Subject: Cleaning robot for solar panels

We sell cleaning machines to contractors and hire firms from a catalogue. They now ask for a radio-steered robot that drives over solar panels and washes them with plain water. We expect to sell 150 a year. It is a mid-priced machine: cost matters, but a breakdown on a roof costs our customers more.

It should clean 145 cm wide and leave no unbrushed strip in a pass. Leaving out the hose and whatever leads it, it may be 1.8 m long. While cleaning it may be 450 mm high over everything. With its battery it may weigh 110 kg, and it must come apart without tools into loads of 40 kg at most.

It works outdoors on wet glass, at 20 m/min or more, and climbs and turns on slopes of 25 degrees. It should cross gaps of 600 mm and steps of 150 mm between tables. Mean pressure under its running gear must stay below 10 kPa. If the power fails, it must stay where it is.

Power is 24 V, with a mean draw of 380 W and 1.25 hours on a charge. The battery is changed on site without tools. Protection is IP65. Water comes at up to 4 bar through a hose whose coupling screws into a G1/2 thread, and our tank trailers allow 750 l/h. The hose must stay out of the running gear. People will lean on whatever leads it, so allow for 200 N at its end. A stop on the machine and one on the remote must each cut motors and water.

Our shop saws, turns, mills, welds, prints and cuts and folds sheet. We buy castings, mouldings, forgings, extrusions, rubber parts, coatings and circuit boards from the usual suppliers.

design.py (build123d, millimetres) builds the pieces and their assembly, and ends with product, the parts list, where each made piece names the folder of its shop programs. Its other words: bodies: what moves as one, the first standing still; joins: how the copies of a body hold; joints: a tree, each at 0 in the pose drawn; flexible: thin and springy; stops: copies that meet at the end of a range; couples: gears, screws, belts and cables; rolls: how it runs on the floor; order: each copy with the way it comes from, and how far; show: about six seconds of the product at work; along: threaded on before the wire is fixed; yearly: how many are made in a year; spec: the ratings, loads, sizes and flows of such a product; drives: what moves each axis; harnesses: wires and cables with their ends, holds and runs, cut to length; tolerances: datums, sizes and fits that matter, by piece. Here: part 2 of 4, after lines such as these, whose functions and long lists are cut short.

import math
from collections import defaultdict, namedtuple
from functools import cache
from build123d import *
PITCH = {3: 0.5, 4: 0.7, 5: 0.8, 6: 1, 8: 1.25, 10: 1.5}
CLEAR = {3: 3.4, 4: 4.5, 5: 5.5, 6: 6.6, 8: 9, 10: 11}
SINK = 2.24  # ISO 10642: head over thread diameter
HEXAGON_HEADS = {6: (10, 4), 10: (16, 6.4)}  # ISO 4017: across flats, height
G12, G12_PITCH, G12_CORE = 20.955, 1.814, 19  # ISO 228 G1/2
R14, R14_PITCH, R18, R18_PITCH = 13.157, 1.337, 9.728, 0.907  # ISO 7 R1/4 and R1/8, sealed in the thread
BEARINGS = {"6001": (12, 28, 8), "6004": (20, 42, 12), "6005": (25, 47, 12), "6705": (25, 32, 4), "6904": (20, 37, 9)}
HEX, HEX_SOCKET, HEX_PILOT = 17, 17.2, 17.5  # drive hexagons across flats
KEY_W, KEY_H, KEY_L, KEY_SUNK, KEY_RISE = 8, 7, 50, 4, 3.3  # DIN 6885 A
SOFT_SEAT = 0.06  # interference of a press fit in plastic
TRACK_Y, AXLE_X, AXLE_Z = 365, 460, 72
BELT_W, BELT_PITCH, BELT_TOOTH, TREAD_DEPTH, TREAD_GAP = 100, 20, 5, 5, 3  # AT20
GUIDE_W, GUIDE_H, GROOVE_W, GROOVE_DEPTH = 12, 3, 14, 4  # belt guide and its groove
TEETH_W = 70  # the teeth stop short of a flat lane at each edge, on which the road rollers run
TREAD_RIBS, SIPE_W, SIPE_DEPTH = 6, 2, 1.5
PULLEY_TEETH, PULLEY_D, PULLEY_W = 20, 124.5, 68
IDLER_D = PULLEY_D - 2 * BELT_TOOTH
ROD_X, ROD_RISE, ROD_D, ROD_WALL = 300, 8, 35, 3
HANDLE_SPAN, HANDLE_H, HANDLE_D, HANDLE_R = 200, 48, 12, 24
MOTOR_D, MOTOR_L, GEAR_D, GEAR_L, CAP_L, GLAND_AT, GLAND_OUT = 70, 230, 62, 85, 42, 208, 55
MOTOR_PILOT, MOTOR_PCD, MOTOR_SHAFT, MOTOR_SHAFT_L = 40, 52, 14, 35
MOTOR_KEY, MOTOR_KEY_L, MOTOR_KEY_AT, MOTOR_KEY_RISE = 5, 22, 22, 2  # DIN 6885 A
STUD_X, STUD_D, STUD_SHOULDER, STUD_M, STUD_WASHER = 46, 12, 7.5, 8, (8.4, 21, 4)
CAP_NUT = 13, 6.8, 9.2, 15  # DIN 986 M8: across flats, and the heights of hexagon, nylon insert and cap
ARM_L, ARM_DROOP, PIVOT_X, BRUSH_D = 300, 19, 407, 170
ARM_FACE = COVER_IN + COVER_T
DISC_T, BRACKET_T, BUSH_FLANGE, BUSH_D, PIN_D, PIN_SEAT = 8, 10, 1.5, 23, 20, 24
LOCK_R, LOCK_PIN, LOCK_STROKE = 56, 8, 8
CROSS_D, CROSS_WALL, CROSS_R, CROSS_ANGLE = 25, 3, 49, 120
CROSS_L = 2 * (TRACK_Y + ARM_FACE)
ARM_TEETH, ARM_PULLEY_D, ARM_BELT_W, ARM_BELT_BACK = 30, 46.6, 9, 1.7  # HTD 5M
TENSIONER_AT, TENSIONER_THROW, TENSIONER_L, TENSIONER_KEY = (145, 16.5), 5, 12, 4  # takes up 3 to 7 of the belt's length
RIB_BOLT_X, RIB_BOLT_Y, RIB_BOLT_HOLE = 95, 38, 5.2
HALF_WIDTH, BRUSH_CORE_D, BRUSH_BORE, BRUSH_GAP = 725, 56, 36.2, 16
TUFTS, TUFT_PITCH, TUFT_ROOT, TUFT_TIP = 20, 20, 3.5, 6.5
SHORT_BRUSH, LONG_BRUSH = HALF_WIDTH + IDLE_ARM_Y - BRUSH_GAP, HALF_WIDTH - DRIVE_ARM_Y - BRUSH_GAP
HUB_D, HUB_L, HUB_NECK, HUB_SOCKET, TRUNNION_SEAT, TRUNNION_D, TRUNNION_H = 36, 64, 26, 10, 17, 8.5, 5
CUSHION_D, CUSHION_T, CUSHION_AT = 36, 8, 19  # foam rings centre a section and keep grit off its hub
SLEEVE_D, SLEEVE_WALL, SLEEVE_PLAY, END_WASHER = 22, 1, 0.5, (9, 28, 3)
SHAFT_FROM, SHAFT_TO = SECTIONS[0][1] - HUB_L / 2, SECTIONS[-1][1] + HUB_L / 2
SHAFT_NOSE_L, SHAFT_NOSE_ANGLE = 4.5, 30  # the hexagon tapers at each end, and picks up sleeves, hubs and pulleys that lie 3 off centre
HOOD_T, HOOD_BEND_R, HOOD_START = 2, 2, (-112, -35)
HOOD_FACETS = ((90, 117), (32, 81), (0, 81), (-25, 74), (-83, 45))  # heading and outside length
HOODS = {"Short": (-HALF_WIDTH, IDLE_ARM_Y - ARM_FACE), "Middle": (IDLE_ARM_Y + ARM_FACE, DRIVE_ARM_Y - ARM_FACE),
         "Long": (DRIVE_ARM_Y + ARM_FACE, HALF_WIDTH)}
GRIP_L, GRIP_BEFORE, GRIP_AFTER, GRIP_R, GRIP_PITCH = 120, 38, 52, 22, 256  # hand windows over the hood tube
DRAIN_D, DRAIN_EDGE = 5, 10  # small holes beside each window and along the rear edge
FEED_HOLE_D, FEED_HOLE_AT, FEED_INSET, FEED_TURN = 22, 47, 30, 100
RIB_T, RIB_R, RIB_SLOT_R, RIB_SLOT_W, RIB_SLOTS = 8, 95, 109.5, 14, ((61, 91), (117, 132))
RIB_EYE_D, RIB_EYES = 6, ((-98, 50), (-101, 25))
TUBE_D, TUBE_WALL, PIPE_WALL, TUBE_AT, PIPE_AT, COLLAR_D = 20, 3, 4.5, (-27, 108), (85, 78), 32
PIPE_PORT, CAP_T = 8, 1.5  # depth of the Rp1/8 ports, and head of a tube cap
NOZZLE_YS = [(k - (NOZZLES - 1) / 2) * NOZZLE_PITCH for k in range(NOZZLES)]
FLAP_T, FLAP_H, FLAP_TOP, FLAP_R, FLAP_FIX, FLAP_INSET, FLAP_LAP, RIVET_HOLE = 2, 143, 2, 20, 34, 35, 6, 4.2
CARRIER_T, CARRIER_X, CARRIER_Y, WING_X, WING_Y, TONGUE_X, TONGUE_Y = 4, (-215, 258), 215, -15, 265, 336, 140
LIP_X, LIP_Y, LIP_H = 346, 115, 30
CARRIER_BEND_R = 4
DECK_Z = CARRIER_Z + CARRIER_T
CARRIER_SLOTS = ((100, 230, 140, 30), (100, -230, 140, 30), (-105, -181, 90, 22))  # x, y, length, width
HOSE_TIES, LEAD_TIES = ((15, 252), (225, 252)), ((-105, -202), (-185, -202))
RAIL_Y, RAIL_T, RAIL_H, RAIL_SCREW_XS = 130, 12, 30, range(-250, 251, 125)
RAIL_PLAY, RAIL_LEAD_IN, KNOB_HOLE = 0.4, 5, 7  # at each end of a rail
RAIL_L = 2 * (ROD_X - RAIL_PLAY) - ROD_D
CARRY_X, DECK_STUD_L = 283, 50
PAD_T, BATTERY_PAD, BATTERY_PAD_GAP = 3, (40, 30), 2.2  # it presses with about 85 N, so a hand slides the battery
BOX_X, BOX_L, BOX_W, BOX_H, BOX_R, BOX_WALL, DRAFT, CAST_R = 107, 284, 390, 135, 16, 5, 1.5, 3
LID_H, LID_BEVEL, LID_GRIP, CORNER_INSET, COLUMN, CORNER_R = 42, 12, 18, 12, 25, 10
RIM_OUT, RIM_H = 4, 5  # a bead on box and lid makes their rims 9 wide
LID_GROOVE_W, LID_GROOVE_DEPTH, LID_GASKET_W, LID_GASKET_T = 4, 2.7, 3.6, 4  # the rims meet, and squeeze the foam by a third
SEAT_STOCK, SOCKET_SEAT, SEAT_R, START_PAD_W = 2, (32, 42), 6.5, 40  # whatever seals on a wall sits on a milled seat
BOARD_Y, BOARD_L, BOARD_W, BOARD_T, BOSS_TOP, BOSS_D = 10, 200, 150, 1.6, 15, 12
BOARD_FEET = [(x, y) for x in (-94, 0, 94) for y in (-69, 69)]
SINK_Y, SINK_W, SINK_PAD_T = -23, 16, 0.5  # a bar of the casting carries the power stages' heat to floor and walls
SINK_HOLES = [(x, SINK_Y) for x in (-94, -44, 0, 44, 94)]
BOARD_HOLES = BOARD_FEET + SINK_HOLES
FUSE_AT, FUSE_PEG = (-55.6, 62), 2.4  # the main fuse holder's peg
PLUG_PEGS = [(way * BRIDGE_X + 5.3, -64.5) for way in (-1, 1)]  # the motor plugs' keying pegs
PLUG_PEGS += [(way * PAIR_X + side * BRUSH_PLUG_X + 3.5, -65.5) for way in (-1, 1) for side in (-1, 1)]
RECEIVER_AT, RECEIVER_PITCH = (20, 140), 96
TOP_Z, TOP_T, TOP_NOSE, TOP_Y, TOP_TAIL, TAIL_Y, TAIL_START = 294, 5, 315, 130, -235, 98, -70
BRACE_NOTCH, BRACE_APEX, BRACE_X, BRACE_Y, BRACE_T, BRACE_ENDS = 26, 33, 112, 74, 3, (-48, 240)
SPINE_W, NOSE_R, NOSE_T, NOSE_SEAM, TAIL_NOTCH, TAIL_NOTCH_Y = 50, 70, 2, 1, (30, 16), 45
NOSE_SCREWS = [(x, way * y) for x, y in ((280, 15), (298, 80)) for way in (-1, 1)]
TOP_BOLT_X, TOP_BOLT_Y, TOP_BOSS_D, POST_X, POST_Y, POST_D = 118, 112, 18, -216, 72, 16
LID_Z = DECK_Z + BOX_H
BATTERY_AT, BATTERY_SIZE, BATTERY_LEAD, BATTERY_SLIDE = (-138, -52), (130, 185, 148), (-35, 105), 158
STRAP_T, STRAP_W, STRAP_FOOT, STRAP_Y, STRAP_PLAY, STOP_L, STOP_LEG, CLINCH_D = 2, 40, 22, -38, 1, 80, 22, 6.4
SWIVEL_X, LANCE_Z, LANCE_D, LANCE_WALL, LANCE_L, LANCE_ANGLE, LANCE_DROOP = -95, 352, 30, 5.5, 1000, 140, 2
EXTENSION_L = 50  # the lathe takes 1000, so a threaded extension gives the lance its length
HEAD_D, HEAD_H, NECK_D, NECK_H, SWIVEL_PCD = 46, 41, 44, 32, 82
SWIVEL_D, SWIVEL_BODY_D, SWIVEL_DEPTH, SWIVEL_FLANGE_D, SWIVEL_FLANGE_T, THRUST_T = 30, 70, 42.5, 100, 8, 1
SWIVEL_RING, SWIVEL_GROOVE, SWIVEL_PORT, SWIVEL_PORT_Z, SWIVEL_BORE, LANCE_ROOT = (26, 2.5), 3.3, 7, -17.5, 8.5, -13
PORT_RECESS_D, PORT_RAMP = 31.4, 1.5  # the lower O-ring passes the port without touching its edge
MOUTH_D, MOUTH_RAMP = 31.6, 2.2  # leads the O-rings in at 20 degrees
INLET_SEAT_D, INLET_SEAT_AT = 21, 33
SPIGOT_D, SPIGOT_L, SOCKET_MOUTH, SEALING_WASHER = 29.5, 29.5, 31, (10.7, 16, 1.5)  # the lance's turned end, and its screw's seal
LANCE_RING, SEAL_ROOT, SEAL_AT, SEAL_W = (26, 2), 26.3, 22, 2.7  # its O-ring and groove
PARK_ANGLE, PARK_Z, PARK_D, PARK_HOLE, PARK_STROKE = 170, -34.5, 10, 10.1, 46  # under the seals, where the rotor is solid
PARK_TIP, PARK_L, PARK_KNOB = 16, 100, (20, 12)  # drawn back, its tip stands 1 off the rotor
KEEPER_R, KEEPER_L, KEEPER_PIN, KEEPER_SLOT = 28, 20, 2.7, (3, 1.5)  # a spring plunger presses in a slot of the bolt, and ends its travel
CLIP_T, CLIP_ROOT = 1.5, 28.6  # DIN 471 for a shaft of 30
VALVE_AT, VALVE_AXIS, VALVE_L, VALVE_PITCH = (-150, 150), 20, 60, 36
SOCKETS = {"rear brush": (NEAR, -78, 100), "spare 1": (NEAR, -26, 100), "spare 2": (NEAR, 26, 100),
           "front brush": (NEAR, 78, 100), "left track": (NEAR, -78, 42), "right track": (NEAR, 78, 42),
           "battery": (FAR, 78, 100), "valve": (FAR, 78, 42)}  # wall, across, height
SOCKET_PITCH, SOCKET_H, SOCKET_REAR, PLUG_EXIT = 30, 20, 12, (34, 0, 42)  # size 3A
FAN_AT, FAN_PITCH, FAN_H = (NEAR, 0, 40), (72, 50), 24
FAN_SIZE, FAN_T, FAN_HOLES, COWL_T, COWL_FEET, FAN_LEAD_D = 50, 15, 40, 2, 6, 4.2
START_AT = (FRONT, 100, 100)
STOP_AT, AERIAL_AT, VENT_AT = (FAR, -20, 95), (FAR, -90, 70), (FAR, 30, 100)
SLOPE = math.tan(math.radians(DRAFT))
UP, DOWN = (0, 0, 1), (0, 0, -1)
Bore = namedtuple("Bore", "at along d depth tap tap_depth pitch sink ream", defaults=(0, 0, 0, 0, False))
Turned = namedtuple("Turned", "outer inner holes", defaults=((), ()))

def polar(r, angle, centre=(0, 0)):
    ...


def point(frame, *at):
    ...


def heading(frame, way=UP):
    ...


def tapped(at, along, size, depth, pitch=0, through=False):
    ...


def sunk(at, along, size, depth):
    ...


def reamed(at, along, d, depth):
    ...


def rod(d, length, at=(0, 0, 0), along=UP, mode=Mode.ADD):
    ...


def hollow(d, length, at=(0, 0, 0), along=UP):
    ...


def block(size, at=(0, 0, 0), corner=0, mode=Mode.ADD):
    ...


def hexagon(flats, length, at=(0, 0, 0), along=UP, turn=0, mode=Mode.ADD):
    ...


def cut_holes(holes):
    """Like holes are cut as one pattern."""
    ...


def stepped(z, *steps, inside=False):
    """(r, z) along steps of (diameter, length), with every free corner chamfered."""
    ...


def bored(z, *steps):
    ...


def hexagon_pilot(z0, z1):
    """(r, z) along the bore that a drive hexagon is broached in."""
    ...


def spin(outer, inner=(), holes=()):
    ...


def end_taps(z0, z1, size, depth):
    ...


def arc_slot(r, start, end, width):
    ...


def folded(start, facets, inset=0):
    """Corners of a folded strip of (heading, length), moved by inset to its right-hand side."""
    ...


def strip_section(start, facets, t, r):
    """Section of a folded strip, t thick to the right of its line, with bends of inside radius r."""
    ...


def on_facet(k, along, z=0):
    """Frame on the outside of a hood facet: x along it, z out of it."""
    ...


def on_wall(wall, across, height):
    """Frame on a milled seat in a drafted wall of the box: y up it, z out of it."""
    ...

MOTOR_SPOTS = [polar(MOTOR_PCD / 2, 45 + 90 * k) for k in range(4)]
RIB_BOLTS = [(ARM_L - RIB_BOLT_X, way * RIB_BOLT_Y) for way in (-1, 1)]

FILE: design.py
@cache
def make_cross_tube():
    with BuildPart() as tube:
        Cylinder(CROSS_D / 2, CROSS_L)
        Hole(CROSS_D / 2 - CROSS_WALL)
    return tube.part


# ---------------------------------------------------------------- brush and hood pieces; their z runs along -y of the machine
# Each section keeps its hub and sleeves. With one end screw out the shaft draws, and all four sections come away.
# It goes back with the sections standing on their bristles, and is turned by its end screw until each hexagon takes it.
BRUSH_SHAFT_HOLES = end_taps(-SHAFT_TO, -SHAFT_FROM, 8, 16)


@cache
def make_brush_shaft():
    with BuildPart() as shaft:
        hexagon(HEX, SHAFT_TO - SHAFT_FROM - 2 * SHAFT_NOSE_L, (0, 0, SHAFT_NOSE_L - SHAFT_TO))
        for end in shaft.faces().filter_by(Axis.Z):
            extrude(end, SHAFT_NOSE_L, taper=SHAFT_NOSE_ANGLE)
        cut_holes(BRUSH_SHAFT_HOLES)
    return shaft.part


SLEEVE_SEAT = SLEEVE_D + 0.1, HUB_SOCKET  # for drawn tube, set with retaining compound
HUB_BORE = [*bored(-HUB_L / 2, SLEEVE_SEAT)[:2], (SLEEVE_SEAT[0] / 2, HUB_SOCKET - HUB_L / 2), *hexagon_pilot(HUB_SOCKET - HUB_L / 2, 0)[:2]]
HUB_BORE += [(r, -z) for r, z in reversed(HUB_BORE)]
HUB_HOLES = [tapped((0, way * TRUNNION_SEAT, 0), (0, -way, 0), 5, TRUNNION_SEAT - HEX / 2 + 0.5, through=True) for way in (1, -1)]
HUB_SPOT_FACE = 12


@cache
def make_rocker_hub():
    with BuildPart() as hub:
        with BuildSketch(Plane.XZ):
            Circle(HUB_D / 2)
            Rectangle(HUB_NECK, HUB_L)
            Polygon((HUB_D, -HUB_L / 2), (HUB_D, HUB_L / 2), *reversed(HUB_BORE), align=None, mode=Mode.INTERSECT)
        revolve(axis=Axis.Z)
        hexagon(HEX_SOCKET, HUB_L, (0, 0, -HUB_L / 2), mode=Mode.SUBTRACT)
        for way in (1, -1):
            hollow(HUB_SPOT_FACE, HUB_D / 2, (0, way * TRUNNION_SEAT, 0), (0, way, 0))
        cut_holes(HUB_HOLES)
    return hub.part


def cushion_blank():
    with BuildSketch() as blank:
        Circle(CUSHION_D / 2)
        Circle(HUB_NECK / 2 + 0.05, mode=Mode.SUBTRACT)
    return blank.sketch


@cache
def make_hub_cushion():
    with BuildPart() as ring:
        extrude(cushion_blank(), CUSHION_T)
    return ring.part


def sleeve_length(section):
    """From the floor of the hub's socket to the arm's pulley."""
    return section / 2 + BRUSH_GAP - ARM_FACE - SLEEVE_PLAY - (HUB_L / 2 - HUB_SOCKET)


def sleeve(section):
    with BuildPart() as tube:
        rod(SLEEVE_D, sleeve_length(section))
        Hole(SLEEVE_D / 2 - SLEEVE_WALL)
    return tube.part


@cache
def make_short_sleeve():
    return sleeve(SHORT_BRUSH)


@cache
def make_long_sleeve():
    return sleeve(LONG_BRUSH)


HOOD_SCREWS = {(0, 20): 10, (1, 14): 10, (1, 70): 10, (2, 9): 8, (3, 36): 10}  # (facet, way along it): length; the short one stands over the hood tube
RIB_HOLES = [tapped(point(on_facet(k, s, RIB_T / 2), 0, 0, 0.5 - HOOD_T), heading(on_facet(k, s), DOWN), 4, 10) for k, s in HOOD_SCREWS]
RIB_BOLT_SPOTS = [point(Rot(0, 0, -ARM_DROOP), x - ARM_L, y)[:2] for x, y in RIB_BOLTS]
RIB_HOLES += [Bore((*p, RIB_T), DOWN, RIB_BOLT_HOLE, RIB_T) for p in RIB_BOLT_SPOTS]


def hood_length(kind):
    return HOODS[kind][1] - HOODS[kind][0]


def grip_places(kind):
    middle = hood_length(kind) / 2
    return [middle - GRIP_PITCH / 2, middle + GRIP_PITCH / 2] if kind == "Middle" else [middle]


def flap_holes(kind):
    """(diameter, place): a screw in the middle, and rivets beside it."""
    middle = hood_length(kind) / 2
    shares = (-1, -0.5, 0.5, 1) if kind == "Middle" else (-1, 1)
    return [(CLEAR[5], middle)] + [(RIVET_HOLE, middle + share * (middle - FLAP_INSET)) for share in shares]


def hood_drains(kind):
    return ([(k, s, z, DRAIN_D) for k, s in ((1, HOOD_FACETS[1][1] - GRIP_BEFORE - DRAIN_EDGE), (2, GRIP_AFTER + DRAIN_EDGE)) for z in grip_places(kind)]
            + [(0, DRAIN_EDGE, z, DRAIN_D) for _, z in flap_holes(kind)])


def hood_holes(kind):
    """(facet, way along it, place along the hood, diameter)"""
    length = hood_length(kind)
    return ([(k, s, z, CLEAR[4]) for k, s in HOOD_SCREWS for z in (RIB_T / 2, length - RIB_T / 2)]
            + [(3, FEED_HOLE_AT, z, FEED_HOLE_D) for z in (FEED_INSET, length - FEED_INSET)]
            + hood_drains(kind)
            + [(4, FLAP_FIX, z, d) for d, z in flap_holes(kind)])


def hood(kind):
    with BuildPart() as sheet:
        extrude(strip_section(HOOD_START, HOOD_FACETS, HOOD_T, HOOD_BEND_R), hood_length(kind), dir=UP)
        for z in grip_places(kind):
            for frame, reach in ((on_facet(1, HOOD_FACETS[1][1], z), GRIP_BEFORE), (on_facet(2, 0, z), GRIP_AFTER)):
                with BuildSketch(Plane(frame)):
                    RectangleRounded(2 * reach, GRIP_L, GRIP_R)
                extrude(amount=-2 * HOOD_T, mode=Mode.SUBTRACT)
        for k, s, z, d in hood_holes(kind):
            hollow(d, HOOD_T + 1, point(on_facet(k, s, z), 0, 0, 0.5), heading(on_facet(k, s), DOWN))
    return sheet.part


@cache
def make_short_hood():
    return hood("Short")


@cache
def make_middle_hood():
    return hood("Middle")


@cache
def make_long_hood():
    return hood("Long")


def flap_blank(kind):
    """x runs along the hood, y down from the fold of its lip; the flap laps over the gap at each arm."""
    x0, x1 = -FLAP_LAP * (kind != "Long"), hood_length(kind) + FLAP_LAP * (kind != "Short")
    with BuildSketch() as blank:
        with Locations((x0, FLAP_TOP)):
            Rectangle(x1 - x0, FLAP_H, align=Align.MIN)
        fillet(blank.vertices().group_by(Axis.Y)[-1], FLAP_R)
        for d, x in flap_holes(kind):
            with Locations((x, FLAP_FIX)):
                Circle(d / 2, mode=Mode.SUBTRACT)
    return blank.sketch


def flap(kind):
    with BuildPart() as sheet:
        extrude(flap_blank(kind), FLAP_T)
    return sheet.part


@cache
def make_short_flap():
    return flap("Short")


@cache
def make_middle_flap():
    return flap("Middle")


@cache
def make_long_flap():
    return flap("Long")


def rib_blank():
    corners = folded(HOOD_START, HOOD_FACETS, HOOD_T)
    with BuildSketch() as blank:
        Polygon((0, HOOD_START[1]), (0, corners[-1][1]), *reversed(corners), align=None)
        Circle(RIB_R, mode=Mode.SUBTRACT)
        fillet(blank.vertices(), 4)
        for start, end in RIB_SLOTS:
            arc_slot(RIB_SLOT_R, start, end, RIB_SLOT_W)
        with Locations(TUBE_AT, PIPE_AT):
            Circle(TUBE_D / 2 + 0.15, mode=Mode.SUBTRACT)
        with Locations(*RIB_EYES):
            Circle(RIB_EYE_D / 2, mode=Mode.SUBTRACT)
    return blank.sketch


@cache
def make_hood_rib():
    with BuildPart() as rib:
        extrude(rib_blank(), RIB_T, dir=UP)
        cut_holes(RIB_HOLES)
    return rib.part


TUBE_L = 2 * (HALF_WIDTH - CAP_T)


@cache
def make_hood_tube():
    with BuildPart() as tube:
        Cylinder(TUBE_D / 2, TUBE_L)
        Hole(TUBE_D / 2 - TUBE_WALL)
    return tube.part


FEED_Y = HALF_WIDTH - FEED_INSET
PIPE_HOLES = [tapped((0, way * TUBE_D / 2, z), (0, -way, 0), R18, PIPE_PORT, R18_PITCH)
              for way, places in ((-1, NOZZLE_YS), (1, (-FEED_Y, FEED_Y))) for z in places]
PIPE_HOLES += [tapped((0, 0, end * HALF_WIDTH), (0, 0, -end), 12, 10, 1, through=True) for end in (-1, 1)]


@cache
def make_spray_pipe():
    with BuildPart() as pipe:
        Cylinder(TUBE_D / 2, 2 * HALF_WIDTH)
        Hole(TUBE_D / 2 - PIPE_WALL)
        cut_holes(PIPE_HOLES)
    return pipe.part


COLLAR_L = 2 * ARM_FACE - 0.4
COLLAR = Turned(stepped(-COLLAR_L / 2, (COLLAR_D, COLLAR_L)), bored(-COLLAR_L / 2, (TUBE_D + 0.2, COLLAR_L)))
COLLAR_HOLES = [tapped((0, COLLAR_D / 2, 0), (0, -1, 0), 5, (COLLAR_D - TUBE_D) / 2 + 1, through=True)]


@cache
def make_tube_collar():
    with BuildPart() as collar:
        spin(*COLLAR)
        cut_holes(COLLAR_HOLES)
    return collar.part


# ---------------------------------------------------------------- central unit pieces
def quartet(x, y, centre=(0, 0)):
    return [(centre[0] + a * x, centre[1] + b * y) for a in (-1, 1) for b in (-1, 1)]


BOX_CORNERS = quartet(BOX_L / 2 - CORNER_INSET, BOX_W / 2 - CORNER_INSET)
RAIL_SCREWS = [(x, way * RAIL_Y) for x in RAIL_SCREW_XS for way in (-1, 1)]
STRAP_HOLE_X = BATTERY_SIZE[0] / 2 + STRAP_PLAY + STRAP_FOOT - 8
STRAP_SCREWS = [(BATTERY_AT[0] + way * STRAP_HOLE_X, STRAP_Y) for way in (-1, 1)]
STOP_HOLES = [(way * (STOP_L / 2 - 12), STOP_LEG - 8) for way in (-1, 1)]
STOP_FRAMES = [Pos(*BATTERY_AT) * Rot(0, 0, turn) * Pos(0, BATTERY_SIZE[1] / 2 + STRAP_PLAY / 2) for turn in (0, 180)]
STOP_SCREWS, THUMB_SCREWS = [[tuple(point(frame, *p)[:2]) for p in STOP_HOLES] for frame in STOP_FRAMES]
VALVE_SCREWS = [(VALVE_AT[0] + way * VALVE_PITCH / 2, VALVE_AT[1]) for way in (-1, 1)]
POSTS = [(POST_X, way * POST_Y) for way in (-1, 1)]
SWIVEL_SCREWS = [polar(SWIVEL_PCD / 2, 60 * k) for k in range(6)]
TOP_BOLTS = quartet(TOP_BOLT_X, TOP_BOLT_Y, (BOX_X, 0))


CARRIER_HOLES = [sunk((*p, CARRIER_T), DOWN, 5, CARRIER_T) for p in RAIL_SCREWS]


def carrier_blank(lips=TONGUE_X):
    """The deck, with its unfolded lips reaching to x = +-lips."""
    with BuildSketch() as blank:
        for start, half in ((CARRIER_X[0], CARRIER_Y), (WING_X, WING_Y)):
            with Locations((start, 0)):
                Rectangle(CARRIER_X[1] - start, 2 * half, align=(Align.MIN, Align.CENTER))
        Rectangle(2 * TONGUE_X, 2 * TONGUE_Y)
        fillet([v for v in blank.vertices() if abs(v.X) < TONGUE_X - 1], 15)
        Rectangle(2 * lips, 2 * LIP_Y)
        for x, y, length, width in CARRIER_SLOTS:
            with Locations((x, y)):
                SlotOverall(length, width, mode=Mode.SUBTRACT)
        for size, spots in ((6, POSTS + quartet(CARRY_X, HANDLE_SPAN / 2) + [(BOX_X + x, y) for x, y in BOX_CORNERS]),
                            (6, HOSE_TIES + LEAD_TIES), (5, STRAP_SCREWS + STOP_SCREWS), (4, VALVE_SCREWS)):
            with Locations(*spots):
                Circle(CLEAR[size] / 2, mode=Mode.SUBTRACT)
        with Locations(*THUMB_SCREWS):
            Circle(CLINCH_D / 2, mode=Mode.SUBTRACT)
    return blank.sketch


@cache
def make_carrier():
    lip = strip_section((TONGUE_X, CARRIER_T), ((0, LIP_X - TONGUE_X), (-90, LIP_H)), CARRIER_T, CARRIER_BEND_R)
    with BuildPart() as carrier:
        extrude(carrier_blank(), CARRIER_T)
        with BuildSketch(Plane.XZ):
            add(lip)
            mirror(about=Plane.YZ)
        extrude(amount=LIP_Y, both=True)
        cut_holes(CARRIER_HOLES)
    return carrier.part


# Two rails stiffen the deck and drop between the connecting rods; four hand knobs pass through the rods into their ends.
RAIL_HOLES = [tapped((x, 0, RAIL_H), DOWN, 5, 14) for x in RAIL_SCREW_XS]
RAIL_HOLES += [tapped((way * RAIL_L / 2, 0, RAIL_H - ROD_D / 2), (-way, 0, 0), 6, 18)._replace(sink=7.5) for way in (-1, 1)]


@cache
def make_deck_rail():
    with BuildPart() as rail:
        block((RAIL_L, RAIL_T, RAIL_H))
        chamfer(rail.edges().filter_by(Axis.Y).group_by(Axis.Z)[0], RAIL_LEAD_IN)
        cut_holes(RAIL_HOLES)
    return rail.part


@cache
def make_battery_pad():
    with BuildPart() as strip:
        block((*BATTERY_PAD, PAD_T))
    return strip.part


def drafted(z0, inset0, z1, inset1, mode=Mode.ADD, width=BOX_W):
    """The box's rounded outline, lofted between two heights; inset is measured from the wall at the rim."""
    sections = []
    for z, inset in ((z0, inset0), (z1, inset1)):
        with BuildSketch(Plane.XY.offset(z)) as section:
            RectangleRounded(BOX_L - 2 * inset, width - 2 * inset, max(BOX_R - inset, 2))
        sections.append(section.sketch.face())
    loft(sections, ruled=True, mode=mode)


def bead(z_rim, way, stock):
    """The rim's bead, blended into the wall; way: toward the floor or the roof."""
    drafted(z_rim - way * stock, -RIM_OUT - stock * SLOPE, z_rim + way * RIM_H, RIM_H * SLOPE - RIM_OUT)
    drafted(z_rim + way * RIM_H, RIM_H * SLOPE - RIM_OUT, z_rim + way * (RIM_H + RIM_OUT + 1), 1)


def room_outline(inset):
    """Inside of box and lid, round the four screw columns; inset is measured from the rim's inner edge."""
    x, y = BOX_L / 2 - BOX_WALL - inset, BOX_W / 2 - BOX_WALL - inset
    column = COLUMN - BOX_WALL
    with BuildSketch() as outline:
        Rectangle(2 * x, 2 * (y - column))
        Rectangle(2 * (x - column), 2 * y)
        fillet([v for v in outline.vertices() if abs(v.X) > x - 1 or abs(v.Y) > y - 1], CORNER_R - 1 - inset)
        fillet([v for v in outline.vertices() if abs(v.X) < x - column + 1 and abs(v.Y) < y - column + 1], CORNER_R + inset)
    return outline.sketch


def seal_band(width):
    """Along the middle of the rim, and inside the four screws."""
    middle = -(BOX_WALL + RIM_OUT) / 2
    outside, inside = room_outline(middle - width / 2), room_outline(middle + width / 2)
    with BuildSketch() as band:
        add(outside)
        add(inside, mode=Mode.SUBTRACT)
    return band.sketch


def room(z_rim, z_floor, stock):
    """The drafted hollow of box or lid; stock: how far it runs on past the rim."""
    way = math.copysign(1, z_floor - z_rim)
    sections = [Pos(0, 0, z) * room_outline(way * (z - z_rim) * SLOPE).face() for z in (z_rim - way * stock, z_floor)]
    with BuildPart() as space:
        loft(sections, ruled=True)
        fillet(space.edges().group_by(Axis.Z)[-1 if way > 0 else 0], CAST_R)
    return space.part


def bosses(spots, d, z_tip, z_root):
    """Cast bosses, d across at the tip, drafted toward the root and blended into it."""
    foot = d / 2 + (z_tip - z_root - CAST_R) * SLOPE
    with BuildPart(mode=Mode.PRIVATE) as boss:
        with BuildSketch(Plane.XZ):
            with BuildLine():
                flank = Polyline((foot, z_root + CAST_R), (d / 2, z_tip), (0, z_tip), (0, z_root), (foot + CAST_R, z_root))
                RadiusArc(flank @ 1, flank @ 0, 1.1 * CAST_R)
            make_face()
        revolve(axis=Axis.Z)
    with Locations(*spots):
        add(boss.part)


BOARD_BOSSES, SINK_SCREWS = [[(x, y + BOARD_Y) for x, y in spots] for spots in (BOARD_FEET, SINK_HOLES)]
SINK_TOP = BOSS_TOP - SINK_PAD_T  # five screws clamp board and thermal pad to the bar
RECEIVER_BOSSES = [(RECEIVER_AT[0] + way * RECEIVER_PITCH / 2, RECEIVER_AT[1]) for way in (-1, 1)]


def wall_hole(spot, size, pitch=0, tap=True, offset=(0, 0)):
    skin = SEAT_STOCK * (spot == FAN_AT)  # the fan stands on the wall as cast
    frame, depth = on_wall(*spot) * Pos(*offset, skin), BOX_WALL + skin + 1
    at, along = point(frame, 0, 0, 0.5), heading(frame, DOWN)
    return tapped(at, along, size, depth, pitch, through=True) if tap else Bore(at, along, size, depth)


ROUND_SEATS = {START_AT: 29, STOP_AT: 31, AERIAL_AT: 43, VENT_AT: 26}
FAN_SCREWS = quartet(FAN_PITCH[0] / 2, FAN_PITCH[1] / 2)
BOX_PORTS = [wall_hole(spot, 21, tap=False) for spot in SOCKETS.values()]
BOX_PORTS += [wall_hole(spot, 3, offset=(0, way * SOCKET_PITCH / 2)) for spot in SOCKETS.values() for way in (-1, 1)]
BOX_PORTS += [wall_hole(FAN_AT, 4, offset=p) for p in FAN_SCREWS] + [wall_hole(FAN_AT, 12, 1.5)]
BOX_PORTS += [wall_hole(START_AT, 22, 1), wall_hole(STOP_AT, 22, 1), wall_hole(AERIAL_AT, 12, 1.5), wall_hole(VENT_AT, 12, 1.5)]
BOX_FEET = [tapped((*p, 0), UP, 6, 15) for p in BOX_CORNERS]
BOX_RIM_HOLES = [tapped((*p, BOX_H), DOWN, 6, 15) for p in BOX_CORNERS]
BOX_BOSS_HOLES = [tapped((*p, BOSS_TOP), DOWN, 3, 8) for p in BOARD_BOSSES + RECEIVER_BOSSES]
BOX_SINK_HOLES = [tapped((*p, SINK_TOP), DOWN, 3, 8) for p in SINK_SCREWS]


def box_casting(stock=0):
    """stock: left on the rim and the bosses for milling."""
    space = room(BOX_H, BOX_WALL, stock)
    with BuildPart() as box:
        drafted(0, BOX_H * SLOPE, BOX_H, 0, width=BOX_W + 2 * SEAT_STOCK)
        bead(BOX_H, -1, stock)
        with BuildSketch(Plane(on_wall(*START_AT)).offset(SEAT_STOCK)) as pad:
            low, high = START_PAD_W / 2, BOX_H - RIM_H - START_AT[2]
            Polygon((-low, -low), (low, -low), (low + 2, high), (-low - 2, high), align=None)
            fillet(pad.vertices().group_by(Axis.Y)[0], CORNER_R)
        extrude(amount=-SEAT_STOCK - 1, taper=-45)
        add(space, mode=Mode.SUBTRACT)
        bosses(BOARD_BOSSES + RECEIVER_BOSSES, BOSS_D - 2 * stock * SLOPE, BOSS_TOP + stock, BOX_WALL)
        with BuildSketch(Plane((0, BOARD_Y + SINK_Y, BOX_WALL))) as foot:
            SlotOverall(BOARD_L + SINK_W / 2, SINK_W)
        extrude(amount=SINK_TOP + stock - BOX_WALL, taper=DRAFT)
        fillet([edge for edge in box.edges(Select.LAST) if foot.sketch.distance_to(edge @ 0.5) < 0.01], CAST_R)
    return box.part


@cache
def make_electronics_box():
    casting, groove = box_casting(), Pos(0, 0, BOX_H) * seal_band(LID_GROOVE_W)
    with BuildPart() as box:
        add(casting)
        extrude(groove, LID_GROOVE_DEPTH, dir=DOWN, mode=Mode.SUBTRACT)
        with BuildSketch(*[Plane(on_wall(*spot)) for spot in SOCKETS.values()]):
            RectangleRounded(*SOCKET_SEAT, SEAT_R)
        extrude(amount=SEAT_STOCK + 1, mode=Mode.SUBTRACT)
        for spot, d in ROUND_SEATS.items():
            hollow(d, SEAT_STOCK + 1, on_wall(*spot).position, heading(on_wall(*spot)))
        cut_holes(BOX_PORTS + BOX_FEET + BOX_RIM_HOLES + BOX_BOSS_HOLES + BOX_SINK_HOLES)
    return box.part


def thermal_pad_blank():
    with BuildSketch() as blank:
        Rectangle(BOARD_L, SINK_W + 2)
        with Locations(*[(x, 0) for x, _ in SINK_HOLES]):
            Circle(CLEAR[3] / 2, mode=Mode.SUBTRACT)
    return blank.sketch


@cache
def make_thermal_pad():
    with BuildPart() as strip:
        extrude(thermal_pad_blank(), SINK_PAD_T)
    return strip.part


LID_BOSS_TOP, LID_POCKET_D = TOP_Z - LID_Z, 13
LID_BOSSES = quartet(TOP_BOLT_X, TOP_BOLT_Y)
LID_BOSS_HOLES = [tapped((*p, LID_BOSS_TOP), DOWN, 6, 14) for p in LID_BOSSES]


def lid_casting(stock=0):
    eave, space = LID_H - LID_BEVEL, room(0, LID_H - BOX_WALL, stock)
    with BuildPart() as under_roof:
        drafted(-stock, 0, eave - BOX_WALL - 1, 0)
        drafted(eave - BOX_WALL - 1, 0, LID_H, LID_BEVEL + BOX_WALL + 1)
        add(space, mode=Mode.INTERSECT)
    with BuildPart() as lid:
        drafted(0, 0, eave, eave * SLOPE)
        bead(0, 1, stock)
        drafted(eave, eave * SLOPE, LID_H, LID_BEVEL)
        add(under_roof.part, mode=Mode.SUBTRACT)
        bosses(LID_BOSSES, TOP_BOSS_D - 2 * stock * SLOPE, LID_BOSS_TOP + stock, LID_H)
    return lid.part


@cache
def make_box_lid():
    casting = lid_casting()
    with BuildPart() as lid:
        add(casting)
        for p in BOX_CORNERS:
            hollow(CLEAR[6], LID_H, (*p, 0))
            hollow(LID_POCKET_D, LID_H, (*p, LID_GRIP))
        cut_holes(LID_BOSS_HOLES)
    return lid.part


@cache
def make_lid_gasket():
    with BuildPart() as gasket:
        extrude(seal_band(LID_GASKET_W), LID_GASKET_T)
    return gasket.part


def nose_outline(start):
    with BuildSketch() as outline:
        with Locations((start, 0)):
            Rectangle(TOP_NOSE - start, 2 * TOP_Y, align=(Align.MIN, Align.CENTER))
        fillet(outline.vertices().group_by(Axis.X)[-1], NOSE_R)
    return outline.sketch

def top_plate_blank():
    """Tail and nose, joined by a spine under the cross brace."""
    half = [(BOX_X + BRACE_X, SPINE_W / 2), (BOX_X - BRACE_X, SPINE_W / 2), (BOX_X - BRACE_X, TOP_Y),
            (TAIL_START, TOP_Y), (TAIL_START, TAIL_Y), (TOP_TAIL, TAIL_Y)]
    nose = nose_outline(BOX_X + BRACE_X)
    with BuildSketch() as blank:
        Polygon(*half, *[(x, -y) for x, y in reversed(half)], align=None)
        fillet(blank.vertices().group_by(Axis.X)[1], 8)
        fillet(blank.vertices().group_by(Axis.X)[0], 30)
        add(nose)
        with Locations(*TOP_BOLTS):
            Circle(TOP_BOSS_D / 2 + 2)
        with Locations((TOP_TAIL, TAIL_NOTCH_Y), (TOP_TAIL, -TAIL_NOTCH_Y)):
            SlotOverall(*TAIL_NOTCH, mode=Mode.SUBTRACT)
        with Locations(*TOP_BOLTS, *POSTS, *[(SWIVEL_X + x, y) for x, y in SWIVEL_SCREWS]):
            Circle(CLEAR[6] / 2, mode=Mode.SUBTRACT)
        with Locations((SWIVEL_X, 0)):
            Circle(NECK_D / 2 + 0.3, mode=Mode.SUBTRACT)
    return blank.sketch


TOP_PLATE_HOLES = [tapped((*p, TOP_T), DOWN, 4, TOP_T, through=True) for p in NOSE_SCREWS]


@cache
def make_top_plate():
    with BuildPart() as plate:
        extrude(top_plate_blank(), TOP_T)
        cut_holes(TOP_PLATE_HOLES)
    return plate.part


def brace_blank():
    half = [(BRACE_ENDS[1], TOP_Y), (BOX_X + BRACE_X, TOP_Y), (BOX_X, BRACE_NOTCH), (BOX_X - BRACE_X, TOP_Y), (BRACE_ENDS[0], TOP_Y)]
    with BuildSketch() as blank:
        Polygon(*half, *[(x, -y) for x, y in reversed(half)], align=None)
        fillet(blank.vertices(), 8)
        for way in (-1, 1):
            with BuildSketch(mode=Mode.SUBTRACT) as opening:
                Polygon((BOX_X + way * BRACE_APEX, 0), (BOX_X + way * BRACE_X, -way * BRACE_Y), (BOX_X + way * BRACE_X, way * BRACE_Y), align=None)
                fillet(opening.vertices(), 3)
        with Locations(*TOP_BOLTS):
            Circle(CLEAR[6] / 2, mode=Mode.SUBTRACT)
    return blank.sketch


@cache
def make_cross_brace():
    with BuildPart() as brace:
        extrude(brace_blank(), BRACE_T)
    return brace.part


def nose_cover_blank():
    nose = nose_outline(BRACE_ENDS[1] + NOSE_SEAM)
    with BuildSketch() as blank:
        add(nose)
        with Locations(*NOSE_SCREWS):
            Circle(CLEAR[4] / 2, mode=Mode.SUBTRACT)
    return blank.sketch


@cache
def make_nose_cover():
    with BuildPart() as cover:
        extrude(nose_cover_blank(), NOSE_T)
    return cover.part


POST = Turned(stepped(0, (POST_D, TOP_Z - DECK_Z)), holes=end_taps(0, TOP_Z - DECK_Z, 6, 16))


@cache
def make_post():
    with BuildPart() as post:
        spin(*POST)
    return post.part


STRAP_SPAN, STRAP_H = BATTERY_SIZE[0] + 2 * (STRAP_PLAY + STRAP_T), BATTERY_SIZE[2] + BATTERY_PAD_GAP
STRAP_START = (-STRAP_SPAN / 2 - STRAP_FOOT + STRAP_T, STRAP_T)
STRAP_FACETS = ((0, STRAP_FOOT - STRAP_T), (90, STRAP_H), (0, STRAP_SPAN), (-90, STRAP_H), (0, STRAP_FOOT - STRAP_T))
STRAP_HOLES = [Bore((way * STRAP_HOLE_X, 0, 0), UP, CLEAR[5], STRAP_T) for way in (-1, 1)]


@cache
def make_battery_strap():
    section = strip_section(STRAP_START, STRAP_FACETS, STRAP_T, STRAP_T)
    with BuildPart() as strap:
        with BuildSketch(Plane.XZ):
            add(section)
        extrude(amount=STRAP_W / 2, both=True)
        cut_holes(STRAP_HOLES)
    return strap.part


STOP_FACETS = ((180, STOP_LEG), (90, STOP_LEG))


@cache
def make_battery_stop():
    section = strip_section((STOP_LEG, 0), STOP_FACETS, STRAP_T, STRAP_T)
    with BuildPart() as stop:
        with BuildSketch(Plane.YZ):
            add(section)
        extrude(amount=STOP_L / 2, both=True)
        for p in STOP_HOLES:
            hollow(CLEAR[5], STRAP_T, (*p, 0))
    return stop.part


# The swivel's z starts on the top plate. Water enters between two O-rings, so its pressure gives no thrust.
LANCE_ON_SWIVEL = Pos(0, 0, LANCE_Z - TOP_Z - TOP_T) * Rot(0, 90 + LANCE_DROOP, 0) * Pos(0, 0, LANCE_ROOT)
SWIVEL_BODY = Turned(stepped(-SWIVEL_DEPTH, (SWIVEL_BODY_D, SWIVEL_DEPTH - TOP_T - SWIVEL_FLANGE_T), (SWIVEL_FLANGE_D, SWIVEL_FLANGE_T),
                             (NECK_D, TOP_T + NECK_H)), bored(-SWIVEL_DEPTH, (SWIVEL_D, SWIVEL_DEPTH + NECK_H)))
SWIVEL_BODY.inner[-2:] = [(SWIVEL_D / 2, NECK_H - MOUTH_RAMP), (MOUTH_D / 2, NECK_H)]
PORT_RECESS = [(SWIVEL_D / 2, SWIVEL_PORT_Z - SWIVEL_PORT / 2 - PORT_RAMP), (PORT_RECESS_D / 2, SWIVEL_PORT_Z - SWIVEL_PORT / 2),
               (PORT_RECESS_D / 2, SWIVEL_PORT_Z + SWIVEL_PORT / 2), (SWIVEL_D / 2, SWIVEL_PORT_Z + SWIVEL_PORT / 2 + PORT_RAMP)]
SWIVEL_BODY.inner[2:2] = PORT_RECESS
SWIVEL_INLET = (0, INLET_SEAT_AT, SWIVEL_PORT_Z)
PARK = Rot(0, 0, PARK_ANGLE) * Pos(PARK_TIP, 0, PARK_Z) * Rot(0, 90, 0) * Rot(0, 0, 180)  # the bolt's tip: z toward its knob, x up
KEEPER_AT = polar(KEEPER_R, PARK_ANGLE)
SWIVEL_BODY_HOLES = [tapped((*p, -TOP_T), DOWN, 6, SWIVEL_FLANGE_T, through=True) for p in SWIVEL_SCREWS]
SWIVEL_BODY_HOLES += [Bore(SWIVEL_INLET, (0, -1, 0), SWIVEL_PORT, SWIVEL_BODY_D / 2), Bore(SWIVEL_INLET, (0, -1, 0), 11.8, 10.2, R14, 8, R14_PITCH)]
SWIVEL_BODY_HOLES += [reamed((*polar(SWIVEL_BODY_D / 2, PARK_ANGLE), PARK_Z), (*polar(-1, PARK_ANGLE), 0), PARK_D, SWIVEL_BODY_D),
                      tapped((*KEEPER_AT, -TOP_T), DOWN, 6, -TOP_T - PARK_Z - PARK_D / 2 + 1.5, through=True)]
RING_ZS = [SWIVEL_PORT_Z + way * (SWIVEL_PORT / 2 + 2 + SWIVEL_GROOVE / 2) for way in (-1, 1)]
CLIP_Z, ROTOR_END, HEAD_Z = -SWIVEL_DEPTH - CLIP_T - 0.4, -SWIVEL_DEPTH - 4.5, NECK_H + THRUST_T
# A sealed screw shuts the water bore, and enters the lance's port from above to keep and clock it.
ROTOR = Turned(stepped(ROTOR_END, (SWIVEL_D - 0.06, HEAD_Z - ROTOR_END), (HEAD_D, HEAD_H)),
               holes=[Bore((0, 0, HEAD_Z + HEAD_H), DOWN, SWIVEL_BORE, HEAD_Z + HEAD_H - SWIVEL_PORT_Z + SWIVEL_PORT / 2, 10, 12, PITCH[10])])
ROTOR_GROOVES = [(CLIP_ROOT, CLIP_Z, CLIP_T + 0.1), (SWIVEL_RING[0], SWIVEL_PORT_Z - SWIVEL_PORT / 2, SWIVEL_PORT),
                 *[(SWIVEL_RING[0], z - SWIVEL_GROOVE / 2, SWIVEL_GROOVE) for z in RING_ZS]]  # root, start, width
ROTOR_HOLES = [Bore((0, SWIVEL_D / 2, SWIVEL_PORT_Z), (0, -1, 0), SWIVEL_PORT - 0.5, SWIVEL_D)]
ROTOR_HOLES += [Bore((*polar(SWIVEL_D / 2, PARK_ANGLE - 90), PARK_Z), (*polar(-1, PARK_ANGLE - 90), 0), PARK_HOLE, SWIVEL_D)]


@cache
def make_swivel_body():
    with BuildPart() as body:
        spin(*SWIVEL_BODY)
        hollow(INLET_SEAT_D, SWIVEL_FLANGE_D / 2, SWIVEL_INLET, (0, 1, 0))
        cut_holes(SWIVEL_BODY_HOLES)
    return body.part


@cache
def make_swivel_rotor():
    with BuildPart() as rotor:
        spin(*ROTOR)
        with BuildSketch(Plane.XZ):
            for root, z, width in ROTOR_GROOVES:
                with Locations((root / 2, z)):
                    Rectangle(SWIVEL_D - root, width, align=Align.MIN)
        revolve(axis=Axis.Z, mode=Mode.SUBTRACT)
        with BuildSketch(Plane(LANCE_ON_SWIVEL * Rot(90, 0, 0))):
            r, mouth = SPIGOT_D / 2, SOCKET_MOUTH / 2
            Polygon((0, 0), (r, 0), (r, SPIGOT_L + r - mouth), (mouth, SPIGOT_L), (mouth, HEAD_D), (0, HEAD_D), align=None)
        revolve(axis=Axis(LANCE_ON_SWIVEL.position, heading(LANCE_ON_SWIVEL)), mode=Mode.SUBTRACT)
        cut_holes(ROTOR_HOLES)
    return rotor.part


PARK_BOLT = Turned([(PARK_D / 2 - 1.5, 0), (PARK_D / 2 - 0.03, 4), *stepped(0, (PARK_D - 0.06, PARK_L), PARK_KNOB)[2:]])
KEEPER_SLOT_AT = KEEPER_R - PARK_TIP + PARK_STROKE / 2


@cache
def make_park_bolt():
    width, depth = KEEPER_SLOT
    with BuildPart() as bolt:
        spin(*PARK_BOLT)
        with BuildSketch(Plane.YZ.offset(PARK_D / 2 - depth)), Locations((0, KEEPER_SLOT_AT)):
            SlotCenterToCenter(PARK_STROKE, width, rotation=90)
        extrude(amount=depth, mode=Mode.SUBTRACT)
    return bolt.part


FAN_SPOTS = quartet(FAN_HOLES / 2, FAN_HOLES / 2)


@cache
def make_fan_cowl():
    with BuildPart() as cowl:
        block((FAN_PITCH[0] + 12, FAN_PITCH[1] + 12, FAN_H - COWL_FEET), (0, 0, COWL_FEET), corner=6)
        for p in FAN_SCREWS:
            rod(10, COWL_FEET, (*p, 0))
        block((FAN_SIZE + 1, FAN_SIZE + 1, FAN_H - COWL_T), corner=3, mode=Mode.SUBTRACT)
        with BuildSketch():
            for r in (23, 17, 11):
                Circle(r)
                Circle(r - 4, mode=Mode.SUBTRACT)
            for turn in (45, -45):
                Rectangle(FAN_SIZE, 3, rotation=turn, mode=Mode.SUBTRACT)
        extrude(amount=FAN_H, mode=Mode.SUBTRACT)
        with Locations(*FAN_SCREWS, *FAN_SPOTS):
            Hole(CLEAR[4] / 2)
    return cowl.part


SPIGOT_R = SPIGOT_D / 2 - 0.04
LANCE_LINE = [(SPIGOT_R - 1, 0), (SPIGOT_R, 1), (SPIGOT_R, SEAL_AT), (SEAL_ROOT / 2, SEAL_AT), (SEAL_ROOT / 2, SEAL_AT + SEAL_W), (SPIGOT_R, SEAL_AT + SEAL_W),
              (SPIGOT_R, SPIGOT_L), (LANCE_D / 2, SPIGOT_L + 1), (LANCE_D / 2, LANCE_L)]
LANCE_PORT = Pos(0, 0, -LANCE_ROOT) * Rot(0, -90 - LANCE_DROOP, 0)  # on the axis of the swivel
LANCE_HOLES = [tapped((0, 0, LANCE_L), DOWN, G12, 16, G12_PITCH, through=True),
               Bore(point(LANCE_PORT, 0, 0, LANCE_D / 2), heading(LANCE_PORT, DOWN), 10.2, LANCE_D)]


@cache
def make_lance():
    with BuildPart() as lance:
        spin(LANCE_LINE)
        Hole(LANCE_D / 2 - LANCE_WALL)
        cut_holes(LANCE_HOLES)
    return lance.part


@cache
def make_controller_board():
    with BuildPart() as board:
        block((BOARD_L, BOARD_W, BOARD_T))
        with Locations(*BOARD_HOLES):
            Hole(1.6)
        with Locations(FUSE_AT):
            Hole(FUSE_PEG / 2)
        with Locations(*PLUG_PEGS):
            Hole(0.9)
    return board.part


# ---------------------------------------------------------------- bought parts
def belt_stations(half_span, r, teeth, pitch, phase=0):
    """One frame a tooth round a belt on two equal pulleys, x pointing outward; phase: in pitches."""
    frames, straight = [], 2 * half_span
    for k in range(round(straight / pitch + teeth / 2)):
        s = (k + phase) * pitch
        if s < straight:
            frames.append(Pos(half_span - s, r) * Rot(0, 0, 90))
        else:
            frames.append(Pos(-half_span, 0) * Rot(0, 0, 90 + (s - straight) / pitch * 360 / teeth) * Pos(r, 0))
    return frames + [Rot(0, 0, 180) * frame for frame in frames]


@cache
def make_track_belt():
    with BuildPart() as belt:
        with BuildSketch():
            SlotCenterToCenter(2 * AXLE_X, 2 * AXLE_Z)
            SlotCenterToCenter(2 * AXLE_X, PULLEY_D, mode=Mode.SUBTRACT)
        extrude(amount=BELT_W / 2, both=True)
        with BuildSketch(*[Plane.XY.offset(BELT_W * (k / TREAD_RIBS - 0.5)) for k in range(1, TREAD_RIBS)]):
            SlotCenterToCenter(2 * AXLE_X, 2 * AXLE_Z + 2)
            SlotCenterToCenter(2 * AXLE_X, 2 * (AXLE_Z - SIPE_DEPTH), mode=Mode.SUBTRACT)
        extrude(amount=SIPE_W / 2, both=True, mode=Mode.SUBTRACT)
        with BuildSketch():
            SlotCenterToCenter(2 * AXLE_X, PULLEY_D + 2)
            SlotCenterToCenter(2 * AXLE_X, IDLER_D - 2 * GUIDE_H, mode=Mode.SUBTRACT)
        extrude(amount=GUIDE_W / 2, both=True)
        with BuildSketch():
            with Locations(*belt_stations(AXLE_X, PULLEY_D / 2, PULLEY_TEETH, BELT_PITCH)):
                Polygon((1, 7.5), (-BELT_TOOTH, 4.3), (-BELT_TOOTH, -4.3), (1, -7.5), align=None)
        extrude(amount=TEETH_W / 2, both=True)
        with BuildSketch():
            with Locations(*belt_stations(AXLE_X, AXLE_Z, PULLEY_TEETH, BELT_PITCH, 0.5)):
                Rectangle(2 * TREAD_DEPTH, TREAD_GAP)
        extrude(amount=BELT_W, both=True, mode=Mode.SUBTRACT)
    return belt.part


def arm_belt_face(r, idler_r):
    """The loop at radius r on the pulleys, pressed in by the tensioner."""
    idler = TENSIONER_AT[0] + TENSIONER_THROW, TENSIONER_AT[1]
    a, b = [math.degrees(math.atan2(idler[1], idler[0] - x) + way * math.acos((r + idler_r) / math.dist(idler, (x, 0)))) for x, way in ((0, 1), (ARM_L, -1))]
    with BuildSketch() as loop:
        with BuildLine():
            inward, outward = Line(polar(r, a), polar(-idler_r, a, idler)), Line(polar(-idler_r, b, idler), polar(r, b, (ARM_L, 0)))
            ThreePointArc(inward @ 1, polar(idler_r, 270, idler), outward @ 0)
            ThreePointArc(outward @ 1, (ARM_L + r, 0), (ARM_L, -r))
            Line((ARM_L, -r), (0, -r))
            ThreePointArc((0, -r), (-r, 0), inward @ 0)
        make_face()
    return loop.sketch


@cache
def make_arm_belt():
    r, idler_r = ARM_PULLEY_D / 2, BEARINGS["6904"][1] / 2
    back, inside = arm_belt_face(r + ARM_BELT_BACK, idler_r), arm_belt_face(r, idler_r + ARM_BELT_BACK)
    with BuildPart() as belt:
        with BuildSketch():
            add(back)
            add(inside, mode=Mode.SUBTRACT)
        extrude(amount=ARM_BELT_W / 2, both=True)
    return belt.part


def float_range(length):
    """How far a section rocks until its bore meets the sleeve."""
    return round(math.degrees(math.atan2(BRUSH_BORE, length) - math.asin(SLEEVE_D / math.hypot(BRUSH_BORE, length))) - 0.005, 2)


def brush_core(length):
    with BuildPart() as core:
        Cylinder(BRUSH_CORE_D / 2, length)
        Hole(BRUSH_BORE / 2)
        with BuildSketch(Plane.XZ):
            SlotCenterToCenter(2 * (TRUNNION_SEAT + TRUNNION_H) * math.tan(math.radians(float_range(length))), TRUNNION_D + 0.2, rotation=90)
        extrude(amount=BRUSH_CORE_D, both=True, mode=Mode.SUBTRACT)
    return core.part


def bristles(length):
    rings = round(length / TUFT_PITCH)
    pitch = (length - 4) / rings
    root, tip = BRUSH_CORE_D / 2 + 0.3, math.sqrt(BRUSH_D ** 2 - TUFT_TIP ** 2) / 2
    with BuildPart() as tuft:
        with BuildSketch():
            Polygon((root, TUFT_ROOT / 2), (root, -TUFT_ROOT / 2), (tip, -TUFT_TIP / 2), (tip, TUFT_TIP / 2), align=None)
        extrude(amount=pitch / 2, both=True)
    spots = [(360 / TUFTS * (k + ring % 2 / 2), (ring + 0.5 - rings / 2) * pitch) for ring in range(rings) for k in range(TUFTS)]
    with BuildPart() as fill:
        Cylinder(BRUSH_CORE_D / 2 + 1, length - 3, rotation=(0, 0, 90 / TUFTS))
        Hole(BRUSH_CORE_D / 2)
        hollow(10, BRUSH_D, (0, BRUSH_D / 2, 0), (0, -1, 0))
        with Locations(*[Rot(0, 0, a) * Pos(0, 0, z) for a, z in spots if abs(z) > pitch or abs(a % 180 - 90) > 10]):
            add(tuft.part)
    return fill.part


@cache
def make_short_brush_core():
    return brush_core(SHORT_BRUSH)


@cache
def make_long_brush_core():
    return brush_core(LONG_BRUSH)


@cache
def make_short_bristles():
    return bristles(SHORT_BRUSH)


@cache
def make_long_bristles():
    return bristles(LONG_BRUSH)


MOTOR_TAPS = [tapped((*p, 0), DOWN, 5, 12) for p in MOTOR_SPOTS]


@cache
def make_gearmotor(gland_angle):
    way = (*polar(1, gland_angle), 0)
    with BuildPart() as case:
        spin([(MOTOR_D / 2 - 5, -MOTOR_L), (MOTOR_D / 2, 5 - MOTOR_L),
              *stepped(-MOTOR_L, (MOTOR_D, CAP_L), (MOTOR_D - 3, 2), (MOTOR_D, MOTOR_L - GEAR_L - CAP_L - 2), (GEAR_D - 6, 10),
                       (GEAR_D, GEAR_L - 10), (MOTOR_PILOT - 0.05, 3))[2:]])
        hexagon(19, 8, (*polar(MOTOR_D / 2 - 3, gland_angle), -GLAND_AT), way)
        rod(17, GLAND_OUT, (0, 0, -GLAND_AT), way)
        hollow(MOTOR_SHAFT + 0.1, 24, (0, 0, 3), DOWN)
        hollow(24.1, 5.1, (0, 0, -14.95), DOWN)
        cut_holes(MOTOR_TAPS)
    return case.part


@cache
def make_motor_output():
    with BuildPart() as shaft:
        spin(stepped(-20, (24, 5), (MOTOR_SHAFT - 0.02, 15 + MOTOR_SHAFT_L)))
        with BuildSketch(Plane.YZ), Locations((0, MOTOR_KEY_AT)):
            SlotOverall(MOTOR_KEY_L, MOTOR_KEY - 0.02, rotation=90)
        extrude(amount=MOTOR_SHAFT / 2 + MOTOR_KEY_RISE)
    return shaft.part


def race(name):
    bore, outside, _ = BEARINGS[name]
    return bore + 0.32 * (outside - bore)


@cache
def make_inner_ring(name):
    with BuildPart() as ring:
        rod(race(name), BEARINGS[name][2])
        Hole(BEARINGS[name][0] / 2)
    return ring.part


@cache
def make_outer_ring(name):
    with BuildPart() as ring:
        rod(*BEARINGS[name][1:])
        chamfer(ring.edges().filter_by(GeomType.CIRCLE), 0.3)
        Hole(race(name) / 2 + 0.05)
    return ring.part


def shank(d, length):
    return [(0.4 * d, -length), (d / 2, 0.1 * d - length)]


@cache
def make_countersunk_screw(d, length):
    with BuildPart() as screw:
        spin([*shank(d, length), (d / 2, -(SINK - 1) * d / 2), (SINK * d / 2, 0)])
        hexagon({4: 2.5, 5: 3}[d], 0.4 * d, along=DOWN, mode=Mode.SUBTRACT)
    return screw.part


@cache
def make_button_screw(d, length):
    head, key = {3: (5.7, 2), 4: (7.6, 2.5), 5: (9.5, 3), 6: (10.5, 4), 10: (17.5, 6)}[d]
    high = 0.55 * d
    with BuildPart() as screw:
        with BuildSketch(Plane.XZ):
            with BuildLine():
                rim = Polyline((0.62 * key, high), (0, high), (0, -length), *shank(d, length), (d / 2, 0), (head / 2, 0), (head / 2, 0.15 * high))
                RadiusArc(rim @ 1, rim @ 0, -head / 2)
            make_face()
        revolve(axis=Axis.Z)
        hexagon(key, 0.6 * high, (0, 0, high), DOWN, mode=Mode.SUBTRACT)
    return screw.part


@cache
def make_cap_screw(d, length):
    head, key = {3: (5.5, 2.5), 4: (7, 3), 5: (8.5, 4), 6: (10, 5), 8: (13, 6)}[d]
    with BuildPart() as screw:
        spin([*shank(d, length), (d / 2, 0), (head / 2, 0), (head / 2, 0.9 * d), (head / 2 - 0.1 * d, d)])
        hexagon(key, 0.55 * d, (0, 0, d), DOWN, mode=Mode.SUBTRACT)
    return screw.part


@cache
def make_hexagon_bolt(d, length):
    with BuildPart() as bolt:
        spin([*shank(d, length), (d / 2, 0)])
        hexagon(*HEXAGON_HEADS[d])
    return bolt.part


@cache
def make_set_screw(d, length):
    with BuildPart() as screw:
        spin([*shank(d, length), (d / 2, 0)])
        hexagon(d / 2, 0.45 * min(d, length), along=DOWN, mode=Mode.SUBTRACT)
    return screw.part


@cache
def make_cap_nut():
    flats, body, insert, high = CAP_NUT
    with BuildPart() as nut:
        rod(flats - 0.6, high)
        fillet(nut.edges().group_by(Axis.Z)[-1], 3.5)
        hexagon(flats, body)
        hollow(STUD_M, insert)
        hollow(STUD_M + 0.6, high - insert - 1, (0, 0, insert))
    return nut.part


@cache
def make_lock_nut(d):
    flats, body, high = {4: (7, 3.2, 5), 5: (8, 4.7, 6.2)}[d]
    with BuildPart() as nut:
        hexagon(flats, body)
        rod(flats - 0.6, high)
        Hole(d / 2)
    return nut.part


@cache
def make_jam_nut():
    with BuildPart() as nut:
        hexagon(10, 5.2)
        Hole(3)
    return nut.part


@cache
def make_clinch_nut():
    with BuildPart() as nut:
        rod(8.7, 2)
        rod(CLINCH_D, 0.9, along=DOWN)
        Hole(2.5)
    return nut.part


@cache
def make_o_ring(bore, cord):
    with BuildPart() as ring:
        Torus((bore + cord) / 2, cord / 2)
    return ring.part


@cache
def make_circlip():
    with BuildPart() as clip:
        with BuildSketch():
            Circle(CLIP_ROOT / 2 + 3)
            with Locations(*[polar(CLIP_ROOT / 2 + 2.5, way * 15) for way in (-1, 1)]):
                Circle(2.6)
                Circle(1, mode=Mode.SUBTRACT)
            Circle(CLIP_ROOT / 2, mode=Mode.SUBTRACT)
            Rectangle(SWIVEL_D, 4, align=(Align.MIN, Align.CENTER), mode=Mode.SUBTRACT)
        extrude(amount=CLIP_T)
    return clip.part


@cache
def make_spring_pin(d, length):
    with BuildPart() as pin:
        spin(stepped(0, (d + 0.05, length)), [(0.3 * d, 0), (0.3 * d, length)])
    return pin.part


@cache
def make_washer(bore, d, t):
    with BuildPart() as washer:
        rod(d, t)
        Hole(bore / 2)
    return washer.part


@cache
def make_dowel(d, length):
    with BuildPart() as pin:
        spin(stepped(0, (d, length)))
    return pin.part


@cache
def make_rivet():
    grip = HOOD_T + FLAP_T
    with BuildPart() as rivet:
        spin([(1, -grip - 2.4), (2.7, -grip - 1.4), (3.5, -grip), (2, -grip), (2, 0), (3.5, 0), (2.7, 1.4), (1, 2.4)])
    return rivet.part


@cache
def make_key():
    with BuildPart() as key:
        with BuildSketch(Plane.YZ):
            SlotOverall(KEY_L, KEY_W, rotation=90)
        extrude(amount=KEY_H)
    return key.part


@cache
def make_pivot_bush():
    with BuildPart() as bush:
        rod(30, BUSH_FLANGE)
        rod(BUSH_D + SOFT_SEAT, BRACKET_T, along=DOWN)
        Hole(PIN_D / 2)
    return bush.part


@cache
def make_tube_cap(d, wall):
    with BuildPart() as cap:
        spin(stepped(-10, (d - 2 * wall + SOFT_SEAT, 10), (d, CAP_T)))
        hollow(d - 2 * wall - 4, 10, along=DOWN)
    return cap.part


def flutes(d, z, height, count):
    with BuildSketch(Plane.XY.offset(z)) as grooves:
        with PolarLocations(d / 2 + 0.5, count):
            Circle(1.5)
    extrude(grooves.sketch, height, mode=Mode.SUBTRACT)


@cache
def make_pivot_knob():
    with BuildPart() as knob:
        spin(stepped(-16, (8, 16), (28, 3), (18, 7), (32, 12)))
        flutes(32, 10, 12, 16)
    return knob.part


@cache
def make_deck_knob():
    with BuildPart() as knob:
        spin(stepped(-DECK_STUD_L, (6, DECK_STUD_L), (13, 20), (25, 14)))
        flutes(25, 20, 14, 14)
    return knob.part


@cache
def make_spring_plunger():
    """Its z starts at the tip of the pin, which is pressed in by half its stroke."""
    with BuildPart() as plunger:
        spin(stepped(0, (KEEPER_PIN, 2), (6, KEEPER_L)))
        hexagon(2, 2.5, (0, 0, 2 + KEEPER_L), DOWN, mode=Mode.SUBTRACT)
    return plunger.part


@cache
def make_plunger_body():
    with BuildPart() as body:
        rod(16, BRACKET_T, along=DOWN)
        hexagon(19, 8)
        rod(14, 14 + LOCK_STROKE)
        Hole(LOCK_PIN / 2 + 0.05)
        hollow(11.2, LOCK_STROKE + 3, (0, 0, 4))
    return body.part


@cache
def make_plunger_pin():
    neck = 14 + 2 * LOCK_STROKE
    with BuildPart() as pin:
        spin(stepped(-BRACKET_T, (LOCK_PIN, BRACKET_T + neck), (18, 4), (28, 9)))
        rod(11, 3, (0, 0, 4 + LOCK_STROKE))
    return pin.part


@cache
def make_nozzle():
    with BuildPart() as nozzle:
        spin(stepped(-5, (R18, 5), (13, 16), (19, 12), (9, 3)))
        flutes(19, 16, 12, 8)
        hollow(5, 27, (0, 0, -5))
        Hole(0.6)
    return nozzle.part


FEED_ELBOW, INLET_L = (26, 0, 35), 24  # hose mouths; the elbow lies close on the hood, under the lance's sweep


@cache
def make_feed_elbow():
    with BuildPart() as elbow:
        spin(stepped(-5, (R18, 5), (14, FEED_ELBOW[2] - 9), (17, 18)))
        rod(16, FEED_ELBOW[0], (0, 0, FEED_ELBOW[2]), (1, 0, 0))
        hollow(6.2, FEED_ELBOW[2] + 9, (0, 0, -5))
        hollow(6, FEED_ELBOW[0], (0, 0, FEED_ELBOW[2]), (1, 0, 0))
    return elbow.part


@cache
def make_inlet_fitting():
    with BuildPart() as fitting:
        spin(stepped(-7, (R14, 7), (19, INLET_L)))
        hollow(7, INLET_L, (0, 0, 6))
        hexagon(6, 13, (0, 0, -7), mode=Mode.SUBTRACT)
    return fitting.part


@cache
def make_thumb_screw():
    with BuildPart() as screw:
        spin(stepped(-8, (5, 8), (10, 7.5), (20, 4)))
        flutes(20, 7.5, 4, 12)
    return screw.part


@cache
def make_gland():
    with BuildPart() as gland:
        spin(stepped(-6, (12, 6), (14, 18)))
        hexagon(15, 5)
        hexagon(15, 7, (0, 0, 8))
        Hole(FAN_LEAD_D / 2)
    return gland.part


EXTENSION_TAP = [tapped((0, 0, EXTENSION_L), DOWN, G12, 16, G12_PITCH, through=True)]
